**Background**

Builders of small automated guided vehicles (AGVs) need a driven wheel with its motor, servo drive and encoder inside, so that the chassis has no separate drive to house. They buy in series, fit wheels on a line and swap failed ones in the field. About 10,000 wheels a year are planned. The maker builds motors and drives, with its own casting, machining and moulding. It cures rubbers only in closed, heated moulds, and it can't bend sheet close beside a hole.

**Goals**

- Wheel diameter 140 mm, carrying 150 kg.
- Torque 8.5 N m rated (186 W at about 210 rpm) and 25.5 N m peak. The rated torque holds 6 minutes in every 10, in air up to 40 °C.
- Top speed 320 rpm from a 48 V supply.
- A vehicle without power can be pushed by hand, with no release lever. The vehicle has its own parking brake.
- No black marks on sealed floors.
- Factory cost up to €140.

**Constraints**

- Everything that turns fits in a width of 100 mm.
- Mass up to 4 kg.
- Sealed to IP65; floors are wet-cleaned.
- Mounting is from one side, on a steel chassis plate 6 to 10 mm thick. Its double-D hole is 16.2 mm in diameter and 12.1 mm across the flats. A slot 8.5 mm wide lies beside one flat, from 8 to 12 mm off the axis. The nut thread is M16 × 1.5.
- One cable, 500 mm long, ends in the vehicle's three plugs: supply (2 pins, 4.2 mm pitch), braking resistor (2 pins, 4.2 mm pitch) and signals (2 × 5 pins, 2.0 mm pitch, with CAN and RS485).
- The braking resistor and the emergency-stop contactor are on the vehicle.
- A fitter changes the wheel with one nut and the three plugs.

# The design

**What the wheel has to bear**

At 70 mm radius, 25.5 N m is a pull of 364 N, and 320 rpm is 2.35 m/s. The load is 1,500 N at the middle of the tread. The plate holds the axle from one side only, 42 mm from that middle, so the axle sees 1,500 × 0.042 = 63 N m of bending. All of this has to fit in 100 mm with a motor, two large boards and an encoder.

**Direct drive or a gearbox**

A 10:1 planetary gear would need a motor of only 2.55 N m, but running at 3,200 rpm. Anyone pushing a dead vehicle would then turn that motor ten times as fast as the wheel, and feel its inertia a hundredfold. The gears would also add precision parts to a €140 wheel. I drive the wheel directly: the stator stands still on the axle and the magnets turn round it.

The cover's M4 screws limit the diameter. They sit on a 117 mm circle. Outside them 1 mm of flat face remains beyond the countersinks, and inside them 2 mm of wall to the drum's mouth. A larger stator eats that wall, so it stays at 102 mm, 35 mm long. Rated torque asks 8.5 / 0.051 = 167 N at the air gap, or 15 kPa over its 11,200 mm². Peak asks three times that, and the teeth begin to saturate.

I choose 27 slots and 30 poles. Cogging then comes in 270 small steps a turn, which suits pushing by hand, and the threefold pattern leaves no net sideways pull. Each phase has 9 coils of 23 turns, 207 in all. I estimate 53 mWb of flux linkage when warm, so 320 rpm induces 503 × 0.053 / √2 = 18.8 V a phase. A 48 V bus can give 48 / √6 = 19.6 V. At the rated 210 rpm the motor induces 12.4 V, so 7 V remain to drive the current.

**Two bearings, far apart**

Two 6004 bearings side by side in the cover would be simple. With centres at 9 and 21 mm from the tread's middle, the nearer one would carry 1,500 × 21 / 12 = 2,625 N. Instead a 6004 sits in the cover and a 6003 in the closed cap, 57.5 mm apart. They carry about 950 N and 550 N. At a catalogue rating near 9.4 kN, the 6004 lasts (9.4 / 0.95)³, or about 970 million turns.

The 6004 locates the wheel both ways. The 6003 slides on the axle against a wave washer. Both outer rings turn under the load, so both are pressed in by 0.025 mm.

**The axle at the plate**

The weak section is the 16 mm shank with flats 12 mm apart and a 7.5 mm cable bore. At the worst lean of the flats its modulus is about 253 mm³, so 63 N m gives 250 MPa. The R0.5 at the shoulder roughly doubles that locally. Hardened 42CrMo4 of about 1,000 MPa covers a steady load. Fatigue, with the nut's clamping and side loads on top, has to be worked out before release; a larger radius is the first remedy. The plate's hole takes the motor torque, and a tab washer under the plate engages the slot.

**Fitting the electronics beside the motor**

The power board is a 100 mm ring behind the stator, with the control board 14 mm further on. Putting the 6003 beyond both would move the cap out by about 12 mm and use up the whole 100 mm. So the control board is a ring round the bearing's boss. The encoder is small enough for the 6003 to pass over it, and reads a magnet in the cap.

An aluminium carrier joins stator, boards and axle. Its plate takes heat peaks from the transistors through three thermal pads. I estimate losses of 63 W at rated torque, 38 W averaged over the duty. At an estimated 0.8 W/K the average rise is 48 K, and the hottest moment reaches about 93 °C. Running without a pause would give 79 K, or 119 °C, above the 105 °C of the weakest board parts. The 60 % duty is therefore a real limit, and the controller folds the current back at 100 °C on the power board.

**Castings, and one true bore**

Steel carries the magnets' flux, but an all-steel drum breaks the mass limit: the aluminium in it weighs about 0.6 kg and would become 1.7 kg, for a wheel of about 4.5 kg. So the drum is die-cast A380 round a 3 mm mild steel ring. The 0.5 mm air gap needs the magnets' seat true to the bearings. That seat, the drum's mouth and the 6003's seat are bored in one chucking after casting.

At 10,000 a year dies pay for drum, cover and carrier, and form their ribs, pockets and openings without machining. The laminations are stamped. Insulators, magnet combs and the lead guard are moulded in PA6-GF30, with draft and a straight pull.

The tread is polyurethane rubber of 80 Shore A, with no carbon black to mark floors. The shop has only closed moulds, so it is cured on the bare rim and turned true. The tab washer is sintered, since its tab stands 2.35 mm from its hole, too close to bend.

**Keeping water out and wires still**

A lip seal runs on the axle's 20 mm journal, and an O-ring on the cover's spigot closes the joint inside the screw circle. A second O-ring grips the cable in the axle's mouth, and resin shuts the bore's inner end.

Every wire is on the fixed side, so nothing twists. The cores leave through a window in the axle's collar, pass under a guard that keeps them off the turning cover, and run between the carrier's spokes to the power board. The encoder lead lies in an open groove under the 6003. The motor leads pass through notches in the carrier.

**Order of assembly and service**

1. Cable, grommet and resin go into the axle, which is tested as a harness.
2. The wound core is pressed on the carrier, and the carrier on the axle.
3. Power board and encoder follow, then all six inner plugs while the board is open, then the control board and the guard.
4. The tread is cured before any magnet goes in, so no magnet sees that heat.
5. The rotor comes over the stator on a guide, because the magnets pull hard.
6. Cover, circlip and lip seal close the wheel.

In the field the whole wheel is exchanged. In the workshop the encoder board is changed together with its lead.

**Check against the brief**

- Diameter: met, 140 mm.
- Turning width: met, 88 mm from cap to cover, against 100 mm.
- Mass: met on the design weight of 3.35 kg, against 4 kg.
- 150 kg: to be tested. Axle and bearings have margin under the steady upright load; the axle's fatigue, side loads, the nut's clamping, cap, cover and tread are not calculated, and these sums must come first.
- 8.5 N m and 186 W at 60 % duty and 40 °C: to be tested; the thermal figures are estimates.
- 25.5 N m peak: to be tested, at about 16 A.
- 320 rpm on 48 V: to be tested. The margin is 0.8 V a phase with warm magnets, so the wheel reaches it only lightly loaded. Magnets 40 K cooler induce about 0.8 V more and use that up, so the drive needs field weakening or the coils fewer turns.
- Pushing by hand: no gear or brake resists; the drag is to be tested.
- Floor marks: to be tested.
- IP65: to be tested. There is no vent, so each cooling draws on the seals. A membrane vent must be added, unless a hot wheel stays dry when cooled under spray.
- Mounting, cable and plugs: met. The axle, 16 mm and 12 mm across its flats, enters the 16.2 and 12.1 mm hole; the 8 mm tab lies 8.5 to 11.5 mm off the axis, inside the slot; the thread suits 6 to 10 mm plates; the cable is 500 mm long. The washer fits the flats both ways, so its tab does not stop the axle going in half a turn round.
- Wheel change: met, one nut and three plugs. The largest plug, 11.4 × 7.9 mm with its latch and so 13.9 mm corner to corner, passes the nut's 14.4 mm bore and the plate's hole, so the plugs go through one at a time.
- Cost: not costed; parts and labour must be summed against €140 before dies are ordered. Direct drive, castings with their openings formed in the die and moulded insulation serve it.

The drive has no safe-torque-off input, so an emergency stop relies on the vehicle's contactor. Whether that alone reaches the vehicle's safety level is still to be asked of its builder.

design.py (build123d, millimetres) builds the pieces and their assembly, and ends with product, the parts list, where each made piece names the folder of its shop programs. Its other words: bodies: what moves as one, the first standing still; joins: how the copies of a body hold; joints: a tree, each at 0 in the pose drawn; flexible: thin and springy; cables: drawn only; order: each copy with the way it comes from, and how far; show: about six seconds of the product at work; stands: false if it is held, hung or bolted down; mounted: what a wall, door or bench holds; comes_out: pulls right out; part_of: the larger machine; in_place: wound, tied or threaded where it sits; carries: the load of its use; yearly: how many are made in a year; spec: the ratings, loads, sizes and flows of such a product; drives: what moves each axis; tools: tool points with their payload. Part 1 of 2:

FILE: design.py
"""Integrated servo hub wheel for AGVs: 140 mm, 48 V, 8.5 N m direct drive with its servo drive and encoder inside."""

import math

from build123d import *


# Round pieces are built about z, the wheel's axis. Sizes that end in _Z count from the middle of the tread toward the nut.

# Tread and drum
TREAD_D = 140
TREAD_W = 58
TREAD_EDGE_R = 1
TREAD_STOCK = 0.3  # turned off the running face
RIM_D = 130
RIM_W = 65
JOINT_Z = RIM_W / 2
CAP_Z = -TREAD_W / 2 - 22
CAP_D = 97
CAP_SLOPE = 20
CAP_EDGE_R = 4
WALL = 3.5
FLOOR_Z = CAP_Z + WALL
RECESS_DEPTH = 2  # keys the tread on the rim
RECESS_Z = (-27, 21)
MOUTH_D = 109
MOUTH_DEPTH = 6
CORING_W = 3.6  # slots that keep the wall even between the screws
CORING_DEPTH = 8
CORING_ARC = 42
INNER_BOSS_D = 43
CHAMBER_D = 30
RIB_W = 2.5
RIB_H = 3

# Die casting
STOCK = 0.4
FACE_STOCK = 0.5
OUTER_DRAFT = 0.9
INNER_DRAFT = 1.5
BOSS_DRAFT = 2.5
POCKET_DRAFT = 3.8
RIB_DRAFT = 6
CAST_R = 1.5
LEAD_IN = 0.5
PRESS = 0.04  # interference on the diameter
CORE_PRESS = 0.08  # more in the core's punched bore
GLUE = 0.05  # bond line

# Cover
COVER_Z = TREAD_W / 2 + 8
COVER_BEVEL = (1, 2)  # radial, axial
SCREWS = 6
SCREW_CIRCLE = 117
SCREW_D = 4
SCREW_L = 10
SCREW_HEAD_D = 8
SCREW_RECESS = (3.95, 2.85, 1.5)  # hexalobular, ISO 10664 size 20: over the lobes, between them, depth
SCREW_HOLE_D = 4.5
SCREW_SINK_D = 9
SCREW_SUNK = 0.2
SCREW_TAP_DEPTH = 7.5
SCREW_DRILL_DEPTH = 8.7
POCKET_D = (39.5, 51)
POCKET_RIB_W = 2.6
POCKET_CORNER_R = 1
POCKET_DEPTH = 7
SPOT_FACE = (52, 0.3)  # round the pockets: diameter, depth
COVER_RIBS = 12  # stiffen the cover and stir the air round the winding
COVER_RIB_H = 4.5
SPIGOT_D = MOUTH_D - 0.08
SPIGOT_L = 5
COVER_BOSS_D = 50
COVER_BOSS_Z = 9.5
O_RING = (106, 1.5)  # bore, cord
O_GROOVE_W = 2.1
O_GROOVE_D = MOUTH_D - 2.3
O_RING_Z = JOINT_Z - 2.3
SEAL = (20, 35, 7)  # DIN 3760: shaft, bore, width
SEAL_Z = COVER_Z - SPOT_FACE[1] - SEAL[2]
SEAL_STOP_D = 31

# Bearings: bore, outside, width, inner ring's outside, ball
OUTER_BEARING = (20, 42, 12, 27, 6.35)  # 6004-2RS C3, locates the wheel
INNER_BEARING = (17, 35, 10, 22.8, 4.76)  # 6003-2RS C3, floats on the axle
OUTER_BEARING_Z = 15
INNER_BEARING_Z = -41.5
OUTER_STOP_Z = OUTER_BEARING_Z + OUTER_BEARING[2]
INNER_STOP_Z = INNER_BEARING_Z + INNER_BEARING[2]
SEAT_PRESS = 0.025  # P7, since both outer rings turn under the load: stays tight when the warm aluminium grows 0.02 more than a ring, and takes 0.008 of the C3 play
OUTER_SEAT_D = OUTER_BEARING[1] - SEAT_PRESS
INNER_SEAT_D = INNER_BEARING[1] - SEAT_PRESS
INNER_JOURNAL_D = INNER_BEARING[0] - 0.01  # g6: the inner ring stands still under the load, and slides
OUTER_STOP_D = 38
WAVE_WASHER = (17.8, 21.6, 0.3, 1.2)  # bore, outside, sheet, working height
WAVE_STOP_Z = INNER_STOP_Z + WAVE_WASHER[3]
SHAFT_CLIP = (19, 1.3, 1.2)  # DIN 471 20: groove, its width, ring
BORE_CLIP = (44.5, 1.85, 1.75)  # DIN 472 42: groove, its width, ring

# Axle, tab washer and nut
SHOULDER_Z = COVER_Z + 2
AXLE_END_Z = COVER_Z + 41.5
SHOULDER_BEVEL = (0.4, 1.5)  # leads the seal on: radial, axial
SHOULDER_R = 0.5
THREAD_D = 16
THREAD_PITCH = 1.5
THREAD_L = 35
THREAD_CHAMFER = 1.2
FLATS = 12
FLATS_ANGLE = 30
BORE_D = 7.5
BORE_Z = 2
COLLAR_D = 25
COLLAR_Z = 0
HUB_SEAT_D = 20
HUB_PRESS = 0.045  # H6/u5, 0.028 to 0.05: at 100 C the hub has grown 0.016 more than the axle, and still grips 25.5 N m without the key
HUB_Z = -22  # the hub's free end
RELIEF = (1.5, 0.25)  # for the grinding wheel: width, depth
WINDOW_W = 9
WINDOW_Z = (1.5, 13)
WINDOW_R = 3
GROMMET = (1, 8, 1)  # lines the window: wall, length, flange
GROMMET_SQUEEZE = 0.1
CABLE_RING = (7, 1)  # O-ring on the jacket: bore, cord
CABLE_GROOVE = (8.6, 1.4)  # diameter, width
CABLE_RING_Z = AXLE_END_Z - 4
GUARD_D = 52
GUARD_T = 1.2
GUARD_Z = 7.2  # its flange's underside
GUARD_PLAY = 0.2
GROOVE_W = 3  # for the encoder lead
GROOVE_FLOOR = 3.8  # from the axis
GROOVE_END_Z = -25
FLOOR_R = 0.2  # in keyway and groove, against cracks in the quench
KEY = (6, 6, 18)  # DIN 6885 A
KEY_DEPTHS = (3.5, 2.8)  # in the shaft, in the hub
KEY_Z = -11
WASHER_D = 23
WASHER_T = 3
WASHER_PLAY = 0.3
WASHER_SINK = 35  # degrees
TAB_W = 8
TAB_H = 2.5
TAB_REACH = 8.5  # from the axis to the tab's inner face
TAB_CORNER_R = 0.8
NUT_AF = 20
NUT_H = 11.5
NUT_FLANGE = (26.5, 1.5)
NUT_Z = 74.5
NUT_ANGLE = 21
CHASSIS_T = 6  # the thinnest plate that it mounts in

# Motor: 27 slots, 30 poles, star
SLOTS = 27
POLES = 30
STATOR_D = 102
STATOR_BORE = 62
SHEET_T = 0.5
SHEETS = 70
STACK = SHEETS * SHEET_T
STACK_Z = -13
STACK_END_Z = STACK_Z + STACK
TOOTH_W = 5.5
SLOT_ROOT = 34  # from the axis
SHOE = (48.5, 49.8)  # a tooth's shoe begins and reaches its full width, from the axis
SLOT_MOUTH = 3
CORE_KEY = (4, 1.2)  # tab in the core's bore: width, height
AIR_GAP = 0.5
MAGNET_T = 2.5
MAGNET_W = 9.6
RING_BORE = STATOR_D + 2 * (AIR_GAP + MAGNET_T)
COMB = (2, 6)  # a ring with fingers between the magnets: ring's height, fingers' length
COMB_D = (RING_BORE - 4.7, RING_BORE - 0.7)  # the magnets centre it
COMB_PLAY = 0.04  # on each side of a magnet
COMB_DRAFT = 1
RING_D = RING_BORE + 6
RING_STEP_D = RING_BORE - 2  # the first comb stops on it
RING_STEP_Z = STACK_Z - COMB[0]
RING_Z = (-28, STACK_END_Z + LEAD_IN)
END_PLATE_T = 1.2
LINER_T = 0.2
LINER_R = 0.3  # inside its creases
LINER_PLAY = 0.03
LINER_L = STACK + 2 * END_PLATE_T
MOULD_DRAFT = 0.5
FENCE_T = 1.3
FENCE_H = 5
INSULATOR_D = (65, 100.6)
PEG = (1.5, 2)  # on the insulators: diameter, length
PEG_HOLE_D = 1.6
PEG_REACH = 33.3  # from the axis
PEG_TEETH = (0, 12, 15)
COIL_REACH = (34.5, 48.2)  # from the axis
COIL_HEAD = 3.5
COIL_TOP = END_PLATE_T + COIL_HEAD

# Carrier
PLATE_D = 90
PLATE_Z = (-22.5, -19.5)
NECK_D = 64
SLEEVE_BORE = 52
SLEEVE_Z = STACK_END_Z + 1
HUB_D = 34
SPOKES = 5
SPOKE_W = 3
SPOKE_Z = -5
POST_D = 7
POST_CIRCLE = 82
POST_ANGLES = (89, 162, 248, 326)
POST_SCREW_D = 3
BOARD_Z = -24  # the power board's back
PAD_T = 1
PAD_Z = BOARD_Z + 0.8 * PAD_T  # the pad is squeezed by a fifth
PAD = (7, 16, 2)  # radial, across, corner
BRIDGE_REACH = 36.5  # from the axis to the transistors
BRIDGE_ANGLES = (110, 184, 223)
BAYS = ((144, 25), (304, 31), (1, 59))  # in the plate, under the pins' tails: middle, arc
BAY_D = 71
NOTCH_W = {"Phase": 11, "Thermistor": 5}  # take the motor's leads through the neck
NOTCH_Z = -17

# Boards and encoder
BOARD_T = 1.6
FRONT_Z = BOARD_Z - BOARD_T  # the power board's side with the parts
POWER_BOARD_D = (38, 100)
CONTROL_BOARD_D = (48, 90)
WIRE_BAYS = ((144, 34), (345, 98))  # in the power board's bore: middle, arc
WIRE_BAY_D = 50
BOARD_HOLE_D = 3.2
STANDOFF = (14, 6, 5.5)  # length, stud, across flats
CONTROL_Z = FRONT_Z - STANDOFF[0]
HEADER_PITCH = 2.54
HEADER_PINS = 8  # in each of two rows
HEADER_CIRCLE = 80
HEADER_ANGLES = (348, 305)
DISC_D = INNER_BEARING[0] - 0.2  # the 6003 passes over the whole encoder
DISC_T = 2
DISC_RIM_H = 2
DISC_Z = INNER_BEARING_Z - DISC_T
PILOT = (5, 2)  # diameter, length
SENSOR_BOARD = (15, 1)  # diameter, thickness
SENSOR_SEAT_D = SENSOR_BOARD[0] + 0.1
END_TAP_DEPTH = 4.5
END_DRILL_DEPTH = 5.5
DOWEL = (2, 6, 0.4)  # ISO 8752 spring pin: diameter, length, wall
DOWEL_X = 5.5
DOWEL_DEPTH = 4.8
LEAD_X = -5.3  # the encoder lead's way
LEAD_NOTCH_W = 4.4
LEAD_D = 2.1
LEAD_SLEEVE = (2.3, 2.9)  # bore, outside
CABLE_BEND = 3.05  # radius, in diameters
SENSOR_SCREW_D = 2
SENSOR_SCREW_Y = 5
SENSOR_HOLE_D = 2.2
SENSOR_MAGNET = (6, 2.5)
SENSOR_MAGNET_Z = CAP_Z + 2
THERMISTOR = (2.4, 5)
THERMISTOR_COIL = 23
THERMISTOR_REACH = 39

# Side-entry sockets on the power board's front, their mouths toward the axis: angle, mouth's radius, number of pins, series
CONNECTORS = {
    "Supply": (19, 34, 2, "XT30"),
    "Chopper": (358, 28, 2, "Pico-Lock"),
    "Phase": (144, 34, 3, "MR30"),
    "Signal": (333.5, 28, 10, "Pico-Clasp"),
    "Encoder": (180, 24.5, 6, "Pico-Clasp"),
    "Thermistor": (THERMISTOR_COIL * 360 / SLOTS, 29, 2, "Pico-Clasp"),
}
# Amass XT30PW and MR30PW, Molex 205338 and 202396: pitch, width beyond the end pins, height, depth, mated plug's length outside, wires' height
SERIES = {"XT30": (5, 5.2, 5.2, 9, 7, 2.6), "MR30": (3.5, 4.5, 5.2, 9, 7, 2.6), "Pico-Lock": (2, 6, 2, 7.6, 1.5, 1), "Pico-Clasp": (1, 3, 4.8, 5.4, 2, 1.4)}
AMASS = ("XT30", "MR30")
AMASS_PINS = (13.2, 1.9)  # behind the mouth, holes' diameter
SHROUD = 0.5

# Cable, and the three plugs on it: columns, rows, pitch, length
CABLE_D = 7
JACKET_Z = 12.5
POTTING_Z = 16
CORE_PITCH = 2.2  # the cores lie three abreast in two layers
CORE_Z = 3.8  # the lower layer's height in the window
CORES = (  # diameter, colour, layer, place abreast, plug, place across it
    (1.9, "red", 1, 1, "Supply", 2.5), (1.9, "black", 0, 1, "Supply", -2.5), (1.5, "brown", 1, 0, "Chopper", -1), (1.5, "blue", 0, 0, "Chopper", 1),
    (2, "grey", 1, -1, "Signal", 2.5), (2, "grey", 0, -1, "Signal", -1))  # five signal cores in each grey bundle
PLUGS = {"Power": (2, 1, 4.2, 19.6), "Resistor": (2, 1, 4.2, 24), "Control": (5, 2, 2, 10)}

UP = (Align.CENTER, Align.CENTER, Align.MIN)
DOWN = (Align.CENTER, Align.CENTER, Align.MAX)


def lean(height, angle):
    """How far a wall at that angle moves over that height."""
    return height * math.tan(math.radians(angle))


def polar(radius, angle, across=0):
    """A point at that radius and angle, shifted along the tangent."""
    c, s = math.cos(math.radians(angle)), math.sin(math.radians(angle))
    return (radius * c - across * s, radius * s + across * c)


def outline(*corners, plane=Plane.XZ):
    """A closed sketch through the corners; a third number rounds its corner."""
    with BuildSketch(plane) as sketch:
        Polygon(*[corner[:2] for corner in corners], align=None)
        for u, v, radius in (corner for corner in corners if len(corner) == 3):
            fillet(sketch.vertices().sort_by_distance((u, v, 0))[0], radius)
    return sketch.sketch


def sectors(plane, inner_d, outer_d, count, rib_w, corner_r):
    """The openings between straight ribs in a ring; one rib lies along x."""
    with BuildSketch(plane) as sketch:
        Circle(outer_d / 2)
        Circle(inner_d / 2, mode=Mode.SUBTRACT)
        with PolarLocations(0, count):
            Rectangle(outer_d, rib_w, align=(Align.MIN, Align.CENTER), mode=Mode.SUBTRACT)
        fillet(sketch.vertices(), corner_r)
    return sketch.sketch


def arc_band(plane, inner_d, outer_d, middle, arc, corner_r):
    """A piece of a ring with rounded corners."""
    with BuildSketch(plane) as sketch:
        Circle(outer_d / 2)
        Circle(inner_d / 2, mode=Mode.SUBTRACT)
        Polygon((0, 0), *[polar(outer_d, middle + arc * k / 4) for k in range(-2, 3)], align=None, mode=Mode.INTERSECT)
        fillet(sketch.vertices(), corner_r)
    return sketch.sketch


def tapered(sketch, amount, draft, end_r=0):
    """Each face of a sketch drawn along z, narrowing as it goes; its far end may be rounded."""
    way = Vector(0, 0, math.copysign(1, amount))
    solids = [Solid.extrude_taper(face if face.normal_at().dot(way) > 0 else -face, way * abs(amount), draft) for face in sketch.faces()]
    return [solid.fillet(end_r, solid.faces().sort_by(Axis((0, 0, 0), way))[-1].edges()) if end_r else solid for solid in solids]


# The turning side

def drum_casting():
    """The drum as it leaves the die, with the room of the back ring's blank that is cast in."""
    rim, recess, top = RIM_D / 2, RIM_D / 2 - RECESS_DEPTH, JOINT_Z + FACE_STOCK
    boss, seat, chamber = INNER_BOSS_D / 2, INNER_SEAT_D / 2 - STOCK + 0.1, CHAMBER_D / 2
    cone, blank = RING_STEP_D / 2 + LEAD_IN, RING_BORE / 2 - STOCK
    with BuildPart() as drum:
        revolve(outline(
            (0, CAP_Z), (CAP_D / 2, CAP_Z, CAP_EDGE_R), (CAP_D / 2 + lean(-JOINT_Z - CAP_Z, CAP_SLOPE), -JOINT_Z, CAST_R), (rim, -JOINT_Z, 0.5),
            (rim, RECESS_Z[0]), (recess, RECESS_Z[0] + RECESS_DEPTH, CAST_R), (recess, RECESS_Z[1] - RECESS_DEPTH, CAST_R), (rim, RECESS_Z[1]), (rim, top),
            (blank + lean(top - RING_Z[1], BOSS_DRAFT), top), (blank, RING_Z[1]), (RING_D / 2, RING_Z[1]), (RING_D / 2, RING_Z[0]),
            (cone - LEAD_IN, RING_Z[0]), (cone - lean(RING_Z[0] - FLOOR_Z, CAP_SLOPE), FLOOR_Z, CAST_R),
            (boss + lean(INNER_STOP_Z - FLOOR_Z, BOSS_DRAFT), FLOOR_Z, CAST_R), (boss, INNER_STOP_Z, 1), (seat, INNER_STOP_Z),
            (seat - lean(INNER_BEARING[2], BOSS_DRAFT), INNER_BEARING_Z + STOCK, 0.8), (chamber, INNER_BEARING_Z + STOCK),
            (chamber - lean(INNER_BEARING_Z - FLOOR_Z, POCKET_DRAFT), FLOOR_Z, CAST_R), (0, FLOOR_Z)), Axis.Z)
        with BuildSketch(Plane.XY.offset(FLOOR_Z - 1), mode=Mode.PRIVATE) as ribs:  # stiffen the bearing boss
            with PolarLocations((boss - 1 + CAP_D / 2 - 1) / 2, SCREWS):
                Rectangle(CAP_D / 2 - boss, RIB_W + 1)
        add(tapered(ribs.sketch, RIB_H + 1, RIB_DRAFT))
        with BuildSketch(Plane.XY.offset(top), mode=Mode.PRIVATE) as coring:
            for k in range(SCREWS):
                add(arc_band(Plane.XY, (RIM_D + MOUTH_D) / 2 - CORING_W, (RIM_D + MOUTH_D) / 2 + CORING_W, (k + 0.5) * 360 / SCREWS, CORING_ARC, CAST_R))
            with PolarLocations(SCREW_CIRCLE / 2, SCREWS):
                Circle(1.6)  # leads for the tap drill
        add(tapered(coring.sketch, -CORING_DEPTH, POCKET_DRAFT - 1, 0.8), mode=Mode.SUBTRACT)
    return drum.part


def make_drum():
    mouth, seat, top = MOUTH_D / 2, INNER_SEAT_D / 2, JOINT_Z + 2 * FACE_STOCK
    with BuildPart() as drum:
        add(drum_casting())
        revolve(outline((0, top), (RIM_D / 2 + 1, top), (RIM_D / 2 + 1, JOINT_Z - 1.3), (RIM_D / 2 - 0.3, JOINT_Z), (mouth + LEAD_IN, JOINT_Z), (mouth, JOINT_Z - 2 * LEAD_IN),
                        (mouth, JOINT_Z - MOUTH_DEPTH), (mouth - 1, JOINT_Z - MOUTH_DEPTH - 1), (0, JOINT_Z - MOUTH_DEPTH - 1)), Axis.Z, mode=Mode.SUBTRACT)  # joint face and mouth
        revolve(outline((0, INNER_STOP_Z), (seat + LEAD_IN, INNER_STOP_Z), (seat, INNER_STOP_Z - LEAD_IN), (seat, INNER_BEARING_Z, 0.2), (0, INNER_BEARING_Z)), Axis.Z, mode=Mode.SUBTRACT)  # seat of the 6003
        with Locations((0, 0, RING_STEP_Z)):  # the magnets' seat is bored with it, so that the air gap runs true to both bearings
            Cylinder(RING_BORE / 2, JOINT_Z - RING_STEP_Z, align=UP, mode=Mode.SUBTRACT)
        with Locations((0, 0, SENSOR_MAGNET_Z)):
            Cylinder(SENSOR_MAGNET[0] / 2 + GLUE, 2 * SENSOR_MAGNET[1], align=UP, mode=Mode.SUBTRACT)
        with Locations((0, 0, JOINT_Z)), PolarLocations(SCREW_CIRCLE / 2, SCREWS):
            Cylinder(SCREW_D / 2, SCREW_TAP_DEPTH, align=DOWN, mode=Mode.SUBTRACT)  # M4
            Cylinder(3.3 / 2, SCREW_DRILL_DEPTH, align=DOWN, mode=Mode.SUBTRACT)
    return drum.part


def make_back_ring(stock=0):
    """It is cast in with stock in the magnets' seat."""
    bore, step, outside, step_z = RING_BORE / 2 - stock, RING_STEP_D / 2, RING_D / 2, RING_STEP_Z + stock
    with BuildPart() as ring:  # carries the magnets' flux and lines the drum under the tread
        revolve(outline((step, RING_Z[0]), (outside, RING_Z[0]), (outside, RING_Z[1]), (bore, RING_Z[1]), (bore, step_z, 0.2), (step, step_z)), Axis.Z)
    return ring.part


def make_tread(stock=0):
    """It is cured on the rim with stock and draft on the running face, and then turned true."""
    rim, recess, side, face = RIM_D / 2, RIM_D / 2 - RECESS_DEPTH, TREAD_W / 2, TREAD_D / 2 + stock
    crown = [(face + lean(side, MOULD_DRAFT), 0)] if stock else []
    with BuildPart() as tread:
        revolve(outline((rim, -side), (face, -side, TREAD_EDGE_R), *crown, (face, side, TREAD_EDGE_R), (rim, side), (rim, RECESS_Z[1]),
                        (recess, RECESS_Z[1] - RECESS_DEPTH, CAST_R), (recess, RECESS_Z[0] + RECESS_DEPTH, CAST_R), (rim, RECESS_Z[0])), Axis.Z)
    return tread.part


def make_magnet():
    with BuildPart() as magnet:
        with BuildSketch():
            Circle(RING_BORE / 2 - GLUE)
            Circle(RING_BORE / 2 - MAGNET_T, mode=Mode.SUBTRACT)
            Rectangle(RING_BORE, MAGNET_W, align=(Align.MIN, Align.CENTER), mode=Mode.INTERSECT)
        extrude(amount=STACK)
        chamfer(magnet.edges().filter_by(Plane.XY), 0.3)
    return magnet.part


def make_magnet_comb():
    (inner, outer), high = (d / 2 for d in COMB_D), sum(COMB)
    with BuildPart() as comb:  # one at each end of the magnets holds them at their pitch
        revolve(outline((inner, 0), (outer, 0), (outer - lean(high, COMB_DRAFT), high), (inner + lean(high, COMB_DRAFT), high)), Axis.Z)
        with BuildSketch(Plane.XY.offset(high), mode=Mode.PRIVATE) as gaps:
            with PolarLocations((inner + outer) / 2, POLES):
                Rectangle(2 * MAGNET_T, MAGNET_W + 2 * (COMB_PLAY + lean(COMB[1], COMB_DRAFT)))
        add(tapered(gaps.sketch, -COMB[1], COMB_DRAFT), mode=Mode.SUBTRACT)
    return comb.part


def cover_casting():
    """The cover as it leaves the die."""
    top, back, joint = COVER_Z + FACE_STOCK, COVER_Z - WALL, JOINT_Z - STOCK
    rim, spigot, spigot_z = RIM_D / 2 + STOCK, SPIGOT_D / 2 + STOCK, JOINT_Z - SPIGOT_L - STOCK
    boss, floor, seat, stop_z = COVER_BOSS_D / 2, COVER_Z - POCKET_DEPTH, OUTER_SEAT_D / 2 - STOCK + 0.1, OUTER_STOP_Z - STOCK
    bulge, seal = POCKET_D[1] / 2 + 3, SEAL[1] / 2 - STOCK + 0.1
    with BuildPart() as cover:
        revolve(outline(
            (seal, top), (rim - COVER_BEVEL[0], top), (rim, COVER_Z - COVER_BEVEL[1]), (rim + lean(3, POCKET_DRAFT), joint), (spigot + lean(SPIGOT_L, BOSS_DRAFT), joint), (spigot, spigot_z),
            (spigot - WALL, spigot_z, 0.8), (spigot - WALL - lean(back - spigot_z, RIB_DRAFT), back, CAST_R), (bulge + lean(WALL, RIB_DRAFT), back, CAST_R), (bulge, floor, CAST_R),
            (boss + lean(floor - COVER_BOSS_Z, INNER_DRAFT), floor - 4, CAST_R), (boss, COVER_BOSS_Z, 1), (seat, COVER_BOSS_Z),
            (seat - lean(stop_z - COVER_BOSS_Z, BOSS_DRAFT - 0.2), stop_z), (OUTER_STOP_D / 2, stop_z), (OUTER_STOP_D / 2 - 1, OUTER_STOP_Z + 1), (SEAL_STOP_D / 2 + 0.3, OUTER_STOP_Z + 1),
            (SEAL_STOP_D / 2, SEAL_Z + STOCK), (seal - lean(SEAL[2], POCKET_DRAFT), SEAL_Z + STOCK)), Axis.Z)
        with BuildSketch(Plane.XY.offset(back + 1), mode=Mode.PRIVATE) as ribs:
            with PolarLocations((bulge - 1.5 + spigot - 1.5) / 2, COVER_RIBS, start_angle=180 / COVER_RIBS):
                Rectangle(spigot - bulge, RIB_W + 1)
        add(tapered(ribs.sketch, -COVER_RIB_H - 1, RIB_DRAFT))
        add(tapered(sectors(Plane.XY.offset(top), *POCKET_D, SCREWS, POCKET_RIB_W, POCKET_CORNER_R), floor - top, POCKET_DRAFT, 0.4), mode=Mode.SUBTRACT)
    return cover.part


def make_cover():
    rim, spigot, seat, seal, spigot_z = RIM_D / 2, SPIGOT_D / 2, OUTER_SEAT_D / 2, SEAL[1] / 2, JOINT_Z - SPIGOT_L
    spot, spot_z = SPOT_FACE[0] / 2, COVER_Z - SPOT_FACE[1]
    with BuildPart() as cover:
        add(cover_casting())
        revolve(outline((seal + 0.3, spot_z), (spot, spot_z, 0.2), (spot, COVER_Z), (rim - COVER_BEVEL[0], COVER_Z), (rim, COVER_Z - COVER_BEVEL[1]), (rim, JOINT_Z), (spigot, JOINT_Z, 0.4),
                        (spigot, spigot_z + LEAD_IN), (spigot - LEAD_IN, spigot_z), (spigot - 2 * WALL, spigot_z), (spigot - 2 * WALL, spigot_z - 1), (rim + 1, spigot_z - 1), (rim + 1, COVER_Z + 1),
                        (0, COVER_Z + 1), (0, SEAL_Z), (seal, SEAL_Z, 0.4), (seal, spot_z - 0.8)), Axis.Z, mode=Mode.SUBTRACT)  # seal bore, spot face, face, rim and spigot
        revolve(outline((0, COVER_BOSS_Z), (seat + LEAD_IN, COVER_BOSS_Z), (seat, COVER_BOSS_Z + LEAD_IN), (seat, OUTER_STOP_Z, 0.4), (0, OUTER_STOP_Z)), Axis.Z, mode=Mode.SUBTRACT)  # seat of the 6004
        with Locations((0, 0, OUTER_BEARING_Z)):
            Cylinder(BORE_CLIP[0] / 2, BORE_CLIP[1], align=DOWN, mode=Mode.SUBTRACT)
        with BuildSketch(Plane.XZ):
            with Locations((O_GROOVE_D / 2, O_RING_Z)):
                Rectangle(WALL, O_GROOVE_W, align=(Align.MIN, Align.CENTER))
        revolve(axis=Axis.Z, mode=Mode.SUBTRACT)
        with Locations((0, 0, COVER_Z)), PolarLocations(SCREW_CIRCLE / 2, SCREWS):
            CounterSinkHole(SCREW_HOLE_D / 2, SCREW_SINK_D / 2, COVER_Z - JOINT_Z, 90)
    return cover.part


# The fixed side

def make_axle():
    end, seat, collar, journal, thread = INNER_JOURNAL_D / 2, HUB_SEAT_D / 2 + HUB_PRESS / 2, COLLAR_D / 2, OUTER_BEARING[0] / 2, THREAD_D / 2
    with BuildPart() as axle:
        revolve(outline(
            (0, INNER_BEARING_Z), (end - LEAD_IN, INNER_BEARING_Z), (end, INNER_BEARING_Z + LEAD_IN), (end, WAVE_STOP_Z), (seat - 0.3, WAVE_STOP_Z), (seat, WAVE_STOP_Z + 1),
            (seat, COLLAR_Z), (collar - 0.3, COLLAR_Z), (collar, COLLAR_Z + 0.3), (collar, OUTER_BEARING_Z - 0.3), (collar - 0.3, OUTER_BEARING_Z), (journal, OUTER_BEARING_Z),
            (journal, SHOULDER_Z - SHOULDER_BEVEL[1]), (journal - SHOULDER_BEVEL[0], SHOULDER_Z), (thread, SHOULDER_Z, SHOULDER_R),
            (thread, AXLE_END_Z - THREAD_CHAMFER), (thread - THREAD_CHAMFER, AXLE_END_Z), (BORE_D / 2 + LEAD_IN, AXLE_END_Z), (BORE_D / 2, AXLE_END_Z - LEAD_IN),
            (BORE_D / 2, BORE_Z), (0, BORE_Z - lean(BORE_D / 2, 20))), Axis.Z)  # M16 x 1.5
        with BuildSketch(Plane.XZ):  # reliefs at the ground shoulders, and the circlips' grooves
            with Locations((end - RELIEF[1], WAVE_STOP_Z - RELIEF[0]), (seat - RELIEF[1], COLLAR_Z - RELIEF[0]), (journal - RELIEF[1], OUTER_BEARING_Z)):
                Rectangle(1, RELIEF[0], align=Align.MIN)
            with Locations((SHAFT_CLIP[0] / 2, OUTER_STOP_Z), (SHAFT_CLIP[0] / 2, HUB_Z - SHAFT_CLIP[1])):
                Rectangle(1, SHAFT_CLIP[1], align=Align.MIN)
        revolve(axis=Axis.Z, mode=Mode.SUBTRACT)
        with Locations((0, 0, CABLE_RING_Z)):
            Cylinder(CABLE_GROOVE[0] / 2, CABLE_GROOVE[1], mode=Mode.SUBTRACT)
        for side in (1, -1):
            flat = outline((side * FLATS / 2, SHOULDER_Z, SHOULDER_R), (side * collar, SHOULDER_Z), (side * collar, AXLE_END_Z), (side * FLATS / 2, AXLE_END_Z))
            extrude(flat, amount=collar, both=True, mode=Mode.SUBTRACT)
        with BuildSketch(Plane.YZ):  # the cores leave the bore here
            with Locations((0, sum(WINDOW_Z) / 2)):
                RectangleRounded(WINDOW_W, WINDOW_Z[1] - WINDOW_Z[0], WINDOW_R)
        extrude(amount=collar, mode=Mode.SUBTRACT)
        with BuildSketch(Plane.YZ.offset(HUB_SEAT_D / 2 - KEY_DEPTHS[0])):  # DIN 6885
            with Locations((0, KEY_Z)):
                SlotOverall(KEY[2], KEY[0], rotation=90)
        extrude(amount=collar, mode=Mode.SUBTRACT)
        fillet(axle.edges(Select.LAST).group_by(Axis.X)[0], FLOOR_R)
        with BuildSketch(Plane.YZ.offset(-GROOVE_FLOOR)):  # takes the encoder lead under the bearing
            with Locations((0, (GROOVE_END_Z + INNER_BEARING_Z - GROOVE_W) / 2)):
                SlotOverall(GROOVE_END_Z - INNER_BEARING_Z + GROOVE_W, GROOVE_W, rotation=90)
        extrude(amount=-collar, mode=Mode.SUBTRACT)
        fillet(axle.edges(Select.LAST).group_by(Axis.X)[-1].filter_by(Axis.Y, reverse=True), FLOOR_R)
        with Locations((0, 0, INNER_BEARING_Z)):  # for the encoder disc
            Cylinder(PILOT[0] / 2, PILOT[1] + 0.3, align=UP, mode=Mode.SUBTRACT)
            Cone(PILOT[0] / 2 + 0.3, PILOT[0] / 2, 0.3, align=UP, mode=Mode.SUBTRACT)
            with GridLocations(0, 2 * SENSOR_SCREW_Y, 1, 2):
                Cylinder(SENSOR_SCREW_D / 2, END_TAP_DEPTH, align=UP, mode=Mode.SUBTRACT)  # M2
                Cylinder(1.6 / 2, END_DRILL_DEPTH, align=UP, mode=Mode.SUBTRACT)
            with Locations((DOWEL_X, 0)):
                Cylinder(DOWEL[0] / 2, DOWEL_DEPTH, align=UP, mode=Mode.SUBTRACT)
    return axle.part


def make_grommet():
    wall, length, flange = GROMMET
    with BuildPart() as grommet:  # keeps the cores off the window's edges
        with BuildSketch(mode=Mode.PRIVATE) as window:
            RectangleRounded(WINDOW_Z[1] - WINDOW_Z[0], WINDOW_W, WINDOW_R)
        add(tapered(offset(window.sketch, GROMMET_SQUEEZE, mode=Mode.PRIVATE), -length, MOULD_DRAFT))
        extrude(offset(window.sketch, flange, mode=Mode.PRIVATE), amount=flange)
        add(tapered(offset(window.sketch, -wall + GROMMET_SQUEEZE, mode=Mode.PRIVATE).moved(Pos(0, 0, flange)), -length - flange, MOULD_DRAFT), mode=Mode.SUBTRACT)
        fillet(grommet.faces().sort_by(Axis.Z)[-1].inner_wires()[0].edges(), flange / 2)
    return grommet.part


def make_lead_guard():
    bore, outside, low, high = COLLAR_D / 2 + GUARD_PLAY / 2, COLLAR_D / 2 + GUARD_T, COLLAR_Z - GUARD_Z, OUTER_BEARING_Z - GUARD_PLAY - GUARD_Z
    below, above = lean(-low, MOULD_DRAFT), lean(high, MOULD_DRAFT)
    with BuildPart() as guard:  # sits on the collar between hub and bearing, and keeps the cores off the turning cover
        revolve(outline((bore, 0), (bore + below, low + 0.3), (bore + below + 0.3, low), (outside - below, low), (outside, 0, 0.5), (GUARD_D / 2, 0), (GUARD_D / 2, GUARD_T),
                        (outside, GUARD_T, 0.5), (outside - above, high), (bore + above, high)), Axis.Z)
        with BuildSketch(mode=Mode.PRIVATE) as keyhole:  # passes over the grommet, which clocks it
            with Locations((COLLAR_D / 2, 0)):
                RectangleRounded(4 * GUARD_T, WINDOW_W + 2 * (GROMMET[2] + GUARD_PLAY), 0.5)
        for end in (low, high):
            add(tapered(keyhole.sketch, end, -MOULD_DRAFT), mode=Mode.SUBTRACT)
    return guard.part


def washer_hole():
    """Slides over the axle's thread and flats."""
    with BuildSketch() as hole:
        Circle((THREAD_D + WASHER_PLAY) / 2)
        Rectangle(FLATS + WASHER_PLAY, WASHER_D, mode=Mode.INTERSECT)
        fillet(hole.vertices(), 0.3)
    return hole.sketch


def washer_tab():
    with BuildSketch() as tab:
        Circle(WASHER_D / 2)
        with Locations((-TAB_REACH, 0)):
            Rectangle(WASHER_D, TAB_W, align=(Align.MAX, Align.CENTER), mode=Mode.INTERSECT)
        fillet(tab.vertices().group_by(Axis.X)[-1], TAB_CORNER_R)
    return tab.sketch


def make_tab_washer():
    with BuildPart() as washer:
        Cylinder(WASHER_D / 2, WASHER_T, align=UP)
        extrude(washer_hole(), amount=WASHER_T, dir=(0, 0, 1), mode=Mode.SUBTRACT)
        add(tapered(offset(washer_hole(), SHOULDER_R, mode=Mode.PRIVATE), SHOULDER_R, WASHER_SINK), mode=Mode.SUBTRACT)  # clears the shoulder's fillet
        extrude(washer_tab(), amount=WASHER_T + TAB_H, dir=(0, 0, 1))  # square at its heel
    return washer.part


def lead_notches():
    """The motor's leads pass the carrier's neck through these."""
    with BuildSketch(Plane.XY.offset(PLATE_Z[0])) as notches:
        for name, width in NOTCH_W.items():
            with Locations(Location(polar(NECK_D / 2 - 1, CONNECTORS[name][0]), CONNECTORS[name][0])):
                RectangleRounded(BAY_D - SLEEVE_BORE - 5, width, 1)
    return tapered(notches.sketch, NOTCH_Z - PLATE_Z[0], RIB_DRAFT, 0.4)


def carrier_casting():
    """The stator carrier as it leaves the die: hub, spokes, sleeve, and the plate that bears the boards and takes up the transistors' peaks of heat."""
    front, back, top = PLATE_Z[0], PLATE_Z[1], SLEEVE_Z
    seat, sleeve, hub, hub_z, bore = STATOR_BORE / 2 + STOCK - 0.1, SLEEVE_BORE / 2, HUB_D / 2, COLLAR_Z + STOCK, HUB_SEAT_D / 2 - STOCK + 0.1
    waist_z = (front + hub_z) / 2
    spoke_hub, spoke_sleeve = hub + lean(hub_z - SPOKE_Z, BOSS_DRAFT), sleeve + lean(SPOKE_Z - front, BOSS_DRAFT)
    with BuildPart() as carrier:
        revolve(outline(
            (bore, front), (PLATE_D / 2 + STOCK + 0.2, front), (PLATE_D / 2 + STOCK, back), (NECK_D / 2 + lean(STACK_Z - back, BOSS_DRAFT), back, 1), (NECK_D / 2, STACK_Z + STOCK),
            (seat + lean(STACK, OUTER_DRAFT), STACK_Z + STOCK), (seat, top), (spoke_sleeve + lean(top - SPOKE_Z, INNER_DRAFT + 0.3), top), (spoke_sleeve, SPOKE_Z), (spoke_hub, SPOKE_Z),
            (hub, hub_z), (bore, hub_z), (bore - lean(hub_z - waist_z, BOSS_DRAFT + 0.3), waist_z)), Axis.Z)
        windows = sectors(Plane.XY.offset(SPOKE_Z).rotated((0, 0, 180 / SPOKES)), 2 * spoke_hub + 0.2, 2 * spoke_sleeve - 0.2, SPOKES, SPOKE_W, CAST_R + 0.3)
        add(tapered(windows, front - SPOKE_Z - 1, BOSS_DRAFT - 0.2), mode=Mode.SUBTRACT)
        for middle, arc in BAYS:
            add(tapered(arc_band(Plane.XY.offset(back + 0.1), BAY_D, PLATE_D + 10, middle, arc, 2), front - back - 1, RIB_DRAFT), mode=Mode.SUBTRACT)
        add(lead_notches(), mode=Mode.SUBTRACT)
        with BuildSketch(Plane.XY.offset(top + 0.1), mode=Mode.PRIVATE) as groove:  # clocks the core
            with Locations((STATOR_BORE / 2 + 1, 0)):
                Rectangle(2 * (CORE_KEY[1] + 1.1 + lean(STACK, OUTER_DRAFT)), CORE_KEY[0] + 0.2 + 2 * lean(STACK, OUTER_DRAFT))
        add(tapered(groove.sketch, STACK_Z - top - 0.1, OUTER_DRAFT), mode=Mode.SUBTRACT)
        with BuildSketch(Plane.XY.offset(front), mode=Mode.PRIVATE) as posts:
            with Locations(*[polar(POST_CIRCLE / 2, angle) for angle in POST_ANGLES]):
                Circle(POST_D / 2)
        add(tapered(posts.sketch, BOARD_Z - STOCK - front, RIB_DRAFT))
        with BuildSketch(Plane.XY.offset(front), mode=Mode.PRIVATE) as seats:  # of the thermal pads
            with Locations(*[Location(polar(BRIDGE_REACH, angle), angle) for angle in BRIDGE_ANGLES]):
                RectangleRounded(PAD[0] + 1, PAD[1] + 1, PAD[2] + 0.5)
        add(tapered(seats.sketch, PAD_Z - STOCK - front, RIB_DRAFT))
    return carrier.part


def make_carrier():
    seat, bore, plate, front = STATOR_BORE / 2 + CORE_PRESS / 2, HUB_SEAT_D / 2, PLATE_D / 2, PLATE_Z[0]
    with BuildPart() as carrier:
        add(carrier_casting())
        revolve(outline((plate, PLATE_Z[1]), (plate + 1, PLATE_Z[1]), (plate + 1, BOARD_Z - 1), (0, BOARD_Z - 1), (0, BOARD_Z), (plate, BOARD_Z)), Axis.Z, mode=Mode.SUBTRACT)  # rim and posts
        with BuildSketch(Plane.XY.offset(BOARD_Z)):  # the pads' seats
            with Locations(*[Location(polar(BRIDGE_REACH, angle), angle) for angle in BRIDGE_ANGLES]):
                Rectangle(PAD[0] + 2, PAD[1] + 2)
        extrude(amount=PAD_Z - BOARD_Z, mode=Mode.SUBTRACT)
        revolve(outline((seat, STACK_Z, 0.2), (plate, STACK_Z), (plate, SLEEVE_Z), (seat - 0.3, SLEEVE_Z), (seat, STACK_END_Z)), Axis.Z, mode=Mode.SUBTRACT)  # seat of the core
        revolve(outline((0, front), (HUB_D / 2 + HUB_Z - front, front), (HUB_D / 2, HUB_Z), (bore, HUB_Z), (bore, COLLAR_Z - LEAD_IN), (bore + LEAD_IN, COLLAR_Z), (HUB_D / 2 + 1, COLLAR_Z), (HUB_D / 2 + 1, COLLAR_Z + 1), (0, COLLAR_Z + 1)),
                Axis.Z, mode=Mode.SUBTRACT)  # the hub's bore and both its ends
        with BuildSketch(Plane.XY.offset(front)):  # DIN 6885
            Rectangle(bore + KEY_DEPTHS[1], KEY[0] + 0.02, align=(Align.MIN, Align.CENTER))
        extrude(amount=COLLAR_Z - front, mode=Mode.SUBTRACT)
        with Locations(*[(*polar(POST_CIRCLE / 2, angle), BOARD_Z) for angle in POST_ANGLES]):
            Cylinder(POST_SCREW_D / 2, PLATE_Z[1] - BOARD_Z, align=UP, mode=Mode.SUBTRACT)  # M3
    return carrier.part


def slot_corners(reach=STATOR_D / 2 + 1):
    """A slot of the core that lies along x."""
    half = 180 / SLOTS
    flank = lambda x: lean(x, half) - TOOTH_W / 2 / math.cos(math.radians(half))
    side = [(SLOT_ROOT, flank(SLOT_ROOT)), (SHOE[0], flank(SHOE[0])), (SHOE[1], SLOT_MOUTH / 2), (reach, SLOT_MOUTH / 2)]
    return [(x, -y) for x, y in side[::-1]] + side


def peg_places():
    """At the roots of three teeth, where the core locates both insulators."""
    return [polar(PEG_REACH, tooth * 360 / SLOTS) for tooth in PEG_TEETH]


def make_lamination():
    with BuildPart() as lamination:
        with BuildSketch():
            Circle(STATOR_D / 2)
            Circle(STATOR_BORE / 2, mode=Mode.SUBTRACT)
            with Locations((STATOR_BORE / 2, 0)):
                Rectangle(2 * CORE_KEY[1], CORE_KEY[0])
            with PolarLocations(0, SLOTS, start_angle=180 / SLOTS):
                Polygon(*slot_corners(), align=None, mode=Mode.SUBTRACT)
            with Locations(*peg_places()):
                Circle(PEG_HOLE_D / 2, mode=Mode.SUBTRACT)
        extrude(amount=SHEET_T)
    return lamination.part


def make_insulator():
    inner, outer = INSULATOR_D[0] / 2, INSULATOR_D[1] / 2
    with BuildPart() as insulator:  # end plate with two fences for the coils
        revolve(outline((inner, 0), (outer, 0), (outer - 0.1, FENCE_H), (outer - FENCE_T + 0.1, FENCE_H), (outer - FENCE_T, END_PLATE_T),
                        (inner + FENCE_T, END_PLATE_T), (inner + FENCE_T - 0.1, FENCE_H), (inner + 0.1, FENCE_H)), Axis.Z)
        with BuildSketch(Plane.XY.offset(FENCE_H), mode=Mode.PRIVATE) as slots:
            with PolarLocations(0, SLOTS, start_angle=180 / SLOTS):
                add(offset(outline(*slot_corners(), plane=Plane.XY), lean(FENCE_H, MOULD_DRAFT), kind=Kind.INTERSECTION, mode=Mode.PRIVATE))
        add(tapered(slots.sketch, -FENCE_H, MOULD_DRAFT), mode=Mode.SUBTRACT)
        with BuildSketch(mode=Mode.PRIVATE) as pegs:
            with Locations(*peg_places()):
                Circle(PEG[0] / 2)
        add(tapered(pegs.sketch, -PEG[1], BOSS_DRAFT, 0.3))
    return insulator.part


def liner_corners(inset):
    """The slot's wall from one shoe's tip to the other, moved inward by the inset."""
    wall = [Vector(corner) for corner in slot_corners()[1:-1]]
    inward = [(b - a).normalized().cross(Vector(0, 0, 1)) for a, b in zip(wall, wall[1:])]
    return [at + (before + after) * inset / (1 + before.dot(after)) for at, before, after in zip(wall, inward[:1] + inward, inward + inward[-1:])]


def make_slot_liner():
    back, face = liner_corners(LINER_PLAY), liner_corners(LINER_PLAY + LINER_T)
    creased = lambda corners, radius: [(at.X, at.Y, radius) if 0 < k < len(corners) - 1 else (at.X, at.Y) for k, at in enumerate(corners)]
    with BuildPart() as liner:  # polyester film between the wire and the core
        extrude(outline(*creased(back, LINER_R + LINER_T), *creased(face, LINER_R)[::-1], plane=Plane.XY), amount=LINER_L, dir=(0, 0, 1))
    return liner.part


def make_coil():
    tooth = TOOTH_W / 2 + LINER_PLAY + LINER_T
    with BuildPart() as coil:  # 23 turns, thicker toward the shoe where the slot is wider
        for reach in COIL_REACH:
            with BuildSketch(Plane.YZ.offset(reach)):
                RectangleRounded(2 * lean(reach, 180 / SLOTS) - 0.2, STACK + 2 * COIL_TOP, COIL_HEAD)
        loft(ruled=True)
        Box(STATOR_D, 2 * tooth, LINER_L, mode=Mode.SUBTRACT)
    return coil.part


def make_thermal_pad():
    with BuildPart() as pad:  # gap filler of soft filled silicone, 40 Shore 00, 3 W/mK
        with BuildSketch():
            RectangleRounded(*PAD)
        extrude(amount=PAD_T)
    return pad.part


def on_board(radius, angle):
    """A place on the carrier, as seen on a board: the boards face the cap, so their y runs the other way."""
    return polar(radius, -angle)


def ring_board(bore, outside):
    with BuildPart() as board:
        with BuildSketch():
            Circle(outside / 2)
            Circle(bore / 2, mode=Mode.SUBTRACT)
            with Locations(*[on_board(POST_CIRCLE / 2, angle) for angle in POST_ANGLES]):
                Circle(BOARD_HOLE_D / 2, mode=Mode.SUBTRACT)
        extrude(amount=BOARD_T)
    return board.part


def make_power_board():
    with BuildPart() as board:
        add(ring_board(*POWER_BOARD_D))
        with BuildSketch():
            for middle, arc in WIRE_BAYS:
                add(arc_band(Plane.XY, POWER_BOARD_D[0] - 6, WIRE_BAY_D, -middle, arc, 1.5))
            for angle, mouth, pins, series in CONNECTORS.values():
                if series in AMASS:
                    with Locations(Location(on_board(mouth + AMASS_PINS[0], angle), -angle)), GridLocations(0, SERIES[series][0], 1, pins):
                        Circle(AMASS_PINS[1] / 2)
        extrude(amount=BOARD_T, mode=Mode.SUBTRACT)
    return board.part


def make_control_board():
    return ring_board(*CONTROL_BOARD_D)


def make_encoder_board():
    with BuildPart() as board:
        with BuildSketch():
            Circle(SENSOR_BOARD[0] / 2)
            with GridLocations(0, 2 * SENSOR_SCREW_Y, 1, 2):
                Circle(SENSOR_HOLE_D / 2, mode=Mode.SUBTRACT)
        extrude(amount=SENSOR_BOARD[1])
    return board.part


def make_encoder_disc():
    rim, seat, pilot, tip = DISC_D / 2, SENSOR_SEAT_D / 2, PILOT[0] / 2 - 0.02, DISC_T + PILOT[1]
    with BuildPart() as disc:  # centres the encoder board on the axle's end
        revolve(outline((0, 0), (seat, 0), (seat, 0.3 - DISC_RIM_H), (seat + 0.3, -DISC_RIM_H), (rim - 0.3, -DISC_RIM_H), (rim, 0.3 - DISC_RIM_H), (rim, DISC_T), (pilot, DISC_T), (pilot, tip), (0, tip)), Axis.Z)
        with BuildSketch(Plane.XY.offset(-DISC_RIM_H)):
            with GridLocations(0, 2 * SENSOR_SCREW_Y, 1, 2):
                Circle(SENSOR_HOLE_D / 2)
            with Locations((DOWEL_X, 0)):
                Circle(DOWEL[0] / 2 + 0.05)
            with Locations((LEAD_X - rim / 2, 0)):  # open, so that the board comes with its lead soldered on
                SlotCenterToCenter(rim, LEAD_NOTCH_W)
        extrude(amount=DISC_RIM_H + DISC_T, mode=Mode.SUBTRACT)
    return disc.part

# Standard parts

def make_inner_ring(bore, outside, width, shoulder, ball):
    with BuildPart() as ring:
        revolve(outline((bore / 2, 0, 0.3), (shoulder / 2, 0), (shoulder / 2, width), (bore / 2, width, 0.3)), Axis.Z)
        with Locations((0, 0, width / 2)):
            Torus((bore + outside) / 4, ball / 2 + 0.02, mode=Mode.SUBTRACT)  # raceway
    return ring.part


def make_outer_ring(bore, outside, width, shoulder, ball):
    lip, land = shoulder / 2 + 0.3, outside / 2 - 2.8
    with BuildPart() as ring:  # with the balls and both seals
        revolve(outline((lip, 0.3), (land, 0.3), (land, 0), (outside / 2, 0, 0.5), (outside / 2, width, 0.5), (land, width), (land, width - 0.3), (lip, width - 0.3)), Axis.Z)
        with Locations((0, 0, width / 2)):
            Torus((bore + outside) / 4, ball / 2)  # the row of balls
    return ring.part


def make_lip_seal():
    shaft, outside, w = SEAL[0] / 2, SEAL[1] / 2, SEAL[2]
    with BuildPart() as seal:  # as fitted, the air side at z = 0; dust lip, sprung lip and steel case in one section
        revolve(outline((outside - 0.5, 0), (outside, 0.7), (outside, w - 0.7), (outside - 0.5, w), (outside - 1.8, w), (outside - 2.1, 2), (shaft + 2.1, 2), (shaft + 1.8, 3), (shaft + 2.6, 4.2),
                        (shaft + 2.6, 6.2), (shaft + 1.6, 6.6), (shaft, 5), (shaft + 1.4, 2), (shaft + 1.3, 1.3), (shaft, 0.7), (shaft, 0.3), (shaft + 1.6, 0), (shaft + 2.2, 0),
                        (shaft + 2.4, 0.5), (outside - 2.8, 0.5), (outside - 2.6, 0)), Axis.Z)
        with PolarLocations(shaft + 3.5, 6):
            Box(2.6, 0.6, 1, align=UP)
    return seal.part


def make_o_ring(inside_d, outside_d, cord):
    with BuildPart() as ring:  # as it lies between the two diameters, squeezed alike from both sides
        Torus((inside_d + outside_d) / 4, cord / 2)
    return ring.part


def make_wave_washer():
    bore, outside, sheet, high = WAVE_WASHER
    rise, turns = (high - sheet) / 2, [math.radians(10 * k) for k in range(36)]
    rims = [Edge.make_spline([(d / 2 * math.cos(a), d / 2 * math.sin(a), rise + rise * math.cos(3 * a)) for a in turns], periodic=True) for d in (bore, outside)]
    with BuildPart() as washer:  # as fitted; 2.1 high when free
        extrude(Face.make_surface_from_curves(*rims), amount=sheet, dir=(0, 0, 1))
    return washer.part


def make_shaft_circlip():
    inner, back, lug, gap, hole = SHAFT_CLIP[0] / 2, 2.6, 4, 3.6, 2
    across = (gap + lug) / 2
    with BuildPart() as ring:
        with BuildSketch() as flat:
            with Locations((0, 0.2 * back)):
                Circle(inner + 0.8 * back)
            with Locations((-across, -0.6 * inner), (across, -0.6 * inner)):
                Rectangle(lug, inner + lug, align=(Align.CENTER, Align.MAX))
            Circle(inner + lug, mode=Mode.INTERSECT)
            Circle(inner, mode=Mode.SUBTRACT)
            Rectangle(gap, inner + 2 * lug, align=(Align.CENTER, Align.MAX), mode=Mode.SUBTRACT)
            fillet(flat.vertices(), 0.15 * back)
            with Locations(*[(x, -math.sqrt((inner + lug - hole) ** 2 - across**2)) for x in (-across, across)]):
                Circle(hole / 2, mode=Mode.SUBTRACT)
        extrude(amount=SHAFT_CLIP[2])
    return ring.part


def make_bore_circlip():
    outer, back, lug, gap, hole = BORE_CLIP[0] / 2, 4.1, 5.9, 7.1, 2.5
    reach, across = outer - lug + hole, gap / 2 + hole
    turn = math.asin(across / reach)
    with BuildPart() as ring:
        with BuildSketch() as flat:
            Circle(outer + back)
            with Locations((0, -0.2 * back)):
                Circle(outer - 0.8 * back, mode=Mode.SUBTRACT)
            with Locations(Rot(0, 0, math.degrees(turn))), Locations((-gap / 4, -outer)):
                Rectangle(2 * hole + gap / 2, 2 * lug)
            mirror(about=Plane.YZ)
            Circle(outer, mode=Mode.INTERSECT)
            Rectangle(gap, 2 * outer, align=(Align.CENTER, Align.MAX), mode=Mode.SUBTRACT)
            fillet(flat.vertices(), 0.2 * back)
            with Locations(*[(x, -reach * math.cos(turn)) for x in (-across, across)]):
                Circle(hole / 2, mode=Mode.SUBTRACT)
        extrude(amount=BORE_CLIP[2])
    return ring.part


def make_key():
    with BuildPart() as key:
        with BuildSketch():
            SlotOverall(KEY[2], KEY[0])
        extrude(amount=KEY[1])
        chamfer(key.edges().filter_by(Plane.XY), 0.3)
    return key.part


def make_cover_screw():
    head, d, land = SCREW_HEAD_D / 2, SCREW_D, 0.3
    lobes, waist, depth = SCREW_RECESS
    with BuildPart() as screw:
        revolve(outline((0, 0), (head, 0), (head, -land), (d / 2, d / 2 - land - head), (d / 2, 0.1 * d - SCREW_L), (0.4 * d, -SCREW_L), (0, -SCREW_L)), Axis.Z)
        with BuildSketch() as recess:
            Circle(lobes / 2)
            with PolarLocations(waist / 2 + 0.175 * lobes, 6, start_angle=30):
                Circle(0.175 * lobes, mode=Mode.SUBTRACT)
            fillet(recess.vertices(), 0.08 * lobes)
        extrude(amount=-depth, mode=Mode.SUBTRACT)
    return screw.part


def make_round_head_screw(d, length, head, high, socket=None):
    """With a hexagon socket of that width, or else a cross recess."""
    with BuildPart() as screw:
        revolve(outline((0, high), (0.3 * head, high, high), (head / 2, 0.3 * high), (head / 2, 0), (d / 2, 0), (d / 2, 0.12 * d - length), (0.38 * d, -length), (0, -length)), Axis.Z)
        with BuildSketch(Plane.XY.offset(high)):
            if socket:
                RegularPolygon(socket / 2, 6, major_radius=False)
            else:
                with PolarLocations(0, 2, angular_range=180):
                    Rectangle(d, d / 4)
        extrude(amount=-0.63 * high, mode=Mode.SUBTRACT)
    return screw.part


def make_standoff():
    length, stud, flats = STANDOFF
    with BuildPart() as standoff:
        with BuildSketch():
            RegularPolygon(flats / 2, 6, major_radius=False, rotation=30)
        extrude(amount=length)
        revolve(outline((0, 0), (1.2, 0), (1.2, -0.75), (1.5, -0.75), (1.5, 0.3 - stud), (1.2, -stud), (0, -stud)), Axis.Z)
        with Locations((0, 0, length)):
            Cylinder(POST_SCREW_D / 2, stud, align=DOWN, mode=Mode.SUBTRACT)
    return standoff.part


def make_pin(d, length):
    with BuildPart() as pin:
        Cylinder(d / 2, length, align=UP)
        chamfer(pin.edges().filter_by(GeomType.CIRCLE), 0.2)
    return pin.part


def make_spring_pin():
    d, length, wall = DOWEL
    with BuildPart() as pin:  # as fitted
        add(make_pin(d, length))
        Cylinder(d / 2 - wall, length, align=UP, mode=Mode.SUBTRACT)
        Box(d, wall / 2, length, align=(Align.MIN, Align.CENTER, Align.MIN), mode=Mode.SUBTRACT)
    return pin.part


def make_flange_nut():
    flange, edge, bore = NUT_FLANGE[0] / 2, NUT_FLANGE[1], THREAD_D / 2
    with BuildPart() as nut:
        with BuildSketch():
            RegularPolygon(NUT_AF / 2, 6, major_radius=False)
        extrude(amount=NUT_H)
        revolve(outline((0, 0), (flange, 0), (flange, NUT_H - 2), (NUT_AF / 2 - 0.2, NUT_H), (0, NUT_H)), Axis.Z, mode=Mode.INTERSECT)
        revolve(outline((0, 0), (flange, 0, 0.5), (flange, edge, 0.5), (NUT_AF / 2 - 0.1, edge + 1.6), (0, edge + 1.6)), Axis.Z)
        revolve(outline((0, 0), (bore + 0.3, 0), (bore, 0.3), (bore, NUT_H - 0.6), (bore + 0.6, NUT_H), (0, NUT_H)), Axis.Z, mode=Mode.SUBTRACT)
    return nut.part


def make_thermistor():
    with BuildPart() as bead:  # a sleeved bead, bedded flat on the coil
        Box(THERMISTOR[1], THERMISTOR[0], THERMISTOR[0], align=UP)
        fillet(bead.edges(), 0.6)
    return bead.part


def core_in_axle(layer, place):
    """A core's first corners: from the jacket's end down the bore, and round into the window."""
    x, y = (layer - 0.5) * CORE_PITCH, place * CORE_PITCH
    return (x, y, JACKET_Z), (x, y, CORE_Z + layer * CORE_PITCH)


def make_potting():
    wall, length, _ = GROMMET
    with BuildPart() as potting:  # poured in at the window: shuts the jacket's open end and the bore, and anchors the cores in their bend
        with Locations((0, 0, BORE_Z)):
            Cylinder(BORE_D / 2 - 0.02, POTTING_Z - BORE_Z, align=UP)
        for start, end, inset in ((0, COLLAR_D / 2 - length, 0.02), (COLLAR_D / 2 - length, COLLAR_D / 2, wall)):  # in the bare window, and in the grommet
            with BuildSketch(Plane.YZ.offset(start)):
                with Locations((0, sum(WINDOW_Z) / 2)):
                    RectangleRounded(WINDOW_W - 2 * inset, WINDOW_Z[1] - WINDOW_Z[0] - 2 * inset, WINDOW_R - inset)
            extrude(amount=end - start)
        with Locations((0, 0, JACKET_Z)):
            Cylinder(CABLE_D / 2, POTTING_Z - JACKET_Z, align=UP, mode=Mode.SUBTRACT)
        for d, _, layer, place, *_ in CORES:
            (x, y, top), (_, _, level) = core_in_axle(layer, place)
            with BuildLine() as way:
                FilletPolyline((x, y, top), (x, y, level), (COLLAR_D, y, level), radius=CABLE_BEND * d)
            with BuildSketch(Plane.XY.offset(top)):
                with Locations((x, y)):
                    Circle(d / 2)
            sweep(path=way.line, mode=Mode.SUBTRACT)
    return potting.part


def wire_entry(name, across=0, before=0):
    """Where a wire enters that plug, or a point so far before it."""
    angle, mouth, _, series = CONNECTORS[name]
    *_, outside, high = SERIES[series]
    return (*polar(mouth - outside - before, angle, across), FRONT_Z - high)


def make_lead_sleeve():
    bend = CABLE_BEND * LEAD_D
    with BuildPart() as sleeve:  # over the encoder lead, along the axle's groove and out of it
        with BuildLine(Plane.XZ) as way:
            run = Line((0, INNER_BEARING_Z + LEAD_IN), (0, wire_entry("Encoder")[2] - bend))
            JernArc(run @ 1, run % 1, bend, 90)
        with BuildSketch(Plane.XY.offset(INNER_BEARING_Z + LEAD_IN)):
            Circle(LEAD_SLEEVE[1] / 2)
            Circle(LEAD_SLEEVE[0] / 2, mode=Mode.SUBTRACT)
        sweep(path=way.line)
    return sleeve.part


def keyed(name, x, inset):
    """A connector's section, so far behind its mouth: two cut corners let it in one way only."""
    *_, pins, series = CONNECTORS[name]
    pitch, beyond, high, *_ = SERIES[series]
    y, cut = ((pins - 1) * pitch + beyond) / 2 - inset, high / 6
    return outline((-y, inset), (y, inset), (y, high - inset - cut), (y - cut, high - inset), (cut - y, high - inset), (-y, high - inset - cut), plane=Plane.YZ.offset(x))


def make_socket(name):
    depth = SERIES[CONNECTORS[name][3]][3]
    with BuildPart() as socket:  # without its pins
        extrude(keyed(name, 0, 0), amount=depth, dir=(1, 0, 0))
        extrude(keyed(name, 0, SHROUD), amount=depth * 2 / 3, dir=(1, 0, 0), mode=Mode.SUBTRACT)
    return socket.part


def make_plug(name):
    depth, outside = SERIES[CONNECTORS[name][3]][3:5]
    with BuildPart() as plug:
        extrude(keyed(name, 0, SHROUD - PRESS / 2), amount=depth * 2 / 3, dir=(1, 0, 0))
        chamfer(plug.edges().group_by(Axis.X)[-1], 0.2)
        extrude(keyed(name, 0, SHROUD / 3), amount=outside, dir=(-1, 0, 0))
    return plug.part


def make_stack_header():
    with BuildPart() as header:  # without the solder tails
        Box(2 * HEADER_PITCH, HEADER_PINS * HEADER_PITCH, 2 * HEADER_PITCH, align=UP)
        with GridLocations(HEADER_PITCH, HEADER_PITCH, 2, HEADER_PINS):
            Box(0.64, 0.64, 2 * HEADER_PITCH + 6, align=UP)
    return header.part


def make_stack_socket():
    with BuildPart() as socket:  # without the solder tails
        Box(5, HEADER_PINS * HEADER_PITCH, 8.5, align=UP)
        with Locations((0, 0, 2)), GridLocations(HEADER_PITCH, HEADER_PITCH, 2, HEADER_PINS):
            Box(0.9, 0.9, 6.5, align=UP, mode=Mode.SUBTRACT)
    return socket.part


def make_cable_plug(name):
    columns, rows, pitch, length = PLUGS[name]
    wide, high, shrouded = columns * pitch + 1.4, rows * pitch + 1.4, name == "Resistor"
    body = length if shrouded or rows > 1 else length / 2
    with BuildPart() as plug:  # lies on its side; the wires enter at x = 0
        Box(body, wide, high, align=(Align.MIN, Align.CENTER, Align.MIN))
        with BuildSketch(Plane.YZ.offset(length), mode=Mode.PRIVATE) as noses:
            with Locations((0, high / 2)), GridLocations(pitch, pitch, columns, rows):
                RectangleRounded(0.85 * pitch, 0.85 * pitch, 0.15 * pitch)
        if body < length:
            extrude(noses.sketch, amount=body - length)
        with BuildSketch(Plane.YZ.offset(length)):
            with Locations((0, high / 2)), GridLocations(pitch, pitch, columns, rows):
                Rectangle(*[pitch * (0.88 if shrouded else 0.55)] * 2)
        extrude(amount=-0.4 * length, mode=Mode.SUBTRACT)
        if shrouded:
            extrude(outline((length - 5, high), (length - 1, high), (length - 5, high + 1.4)), amount=1.7, both=True)  # catch
        else:
            extrude(outline((1, high + 1.5), (4, high + 1.5), (4, high), (6, high), (6, high + 1.5), (0.75 * length, high + 1.5), (0.75 * length, high + 0.6), (0.75 * length + 1, high + 0.6),
                            (0.75 * length + 2, high + 2.5), (1, high + 2.5)), amount=0.22 * wide, both=True)  # latch
    return plug.part


# Placing: the axis lies along x, one tread radius above the floor
WHEEL = Location(Plane((0, 0, TREAD_D / 2), x_dir=(0, 0, 1), z_dir=(1, 0, 0)))
FIXED = WHEEL * Rot(0, 0, FLATS_ANGLE)
FLIP = Rot(180, 0, 0)
LOOP_X = (165, 230)
LOOP_Y = (-25, 105)
TAIL_L = 55
PLUG_PITCH = 18
PLUG_AT = {name: (LOOP_X[0] + (k - 1) * PLUG_PITCH, LOOP_Y[0] - TAIL_L) for k, name in enumerate(PLUGS)}
HEAD_Z = STACK_Z - COIL_TOP  # the coil heads on the boards' side
OVER_Z = STACK_Z - FENCE_H - 0.9  # leads pass over the inner fence


def on_axis(z, frame=FIXED):
    return frame * Pos(0, 0, z)


def around(radius, angle, z, frame=FIXED):
    return frame * Rot(0, 0, angle) * Pos(radius, 0, z)
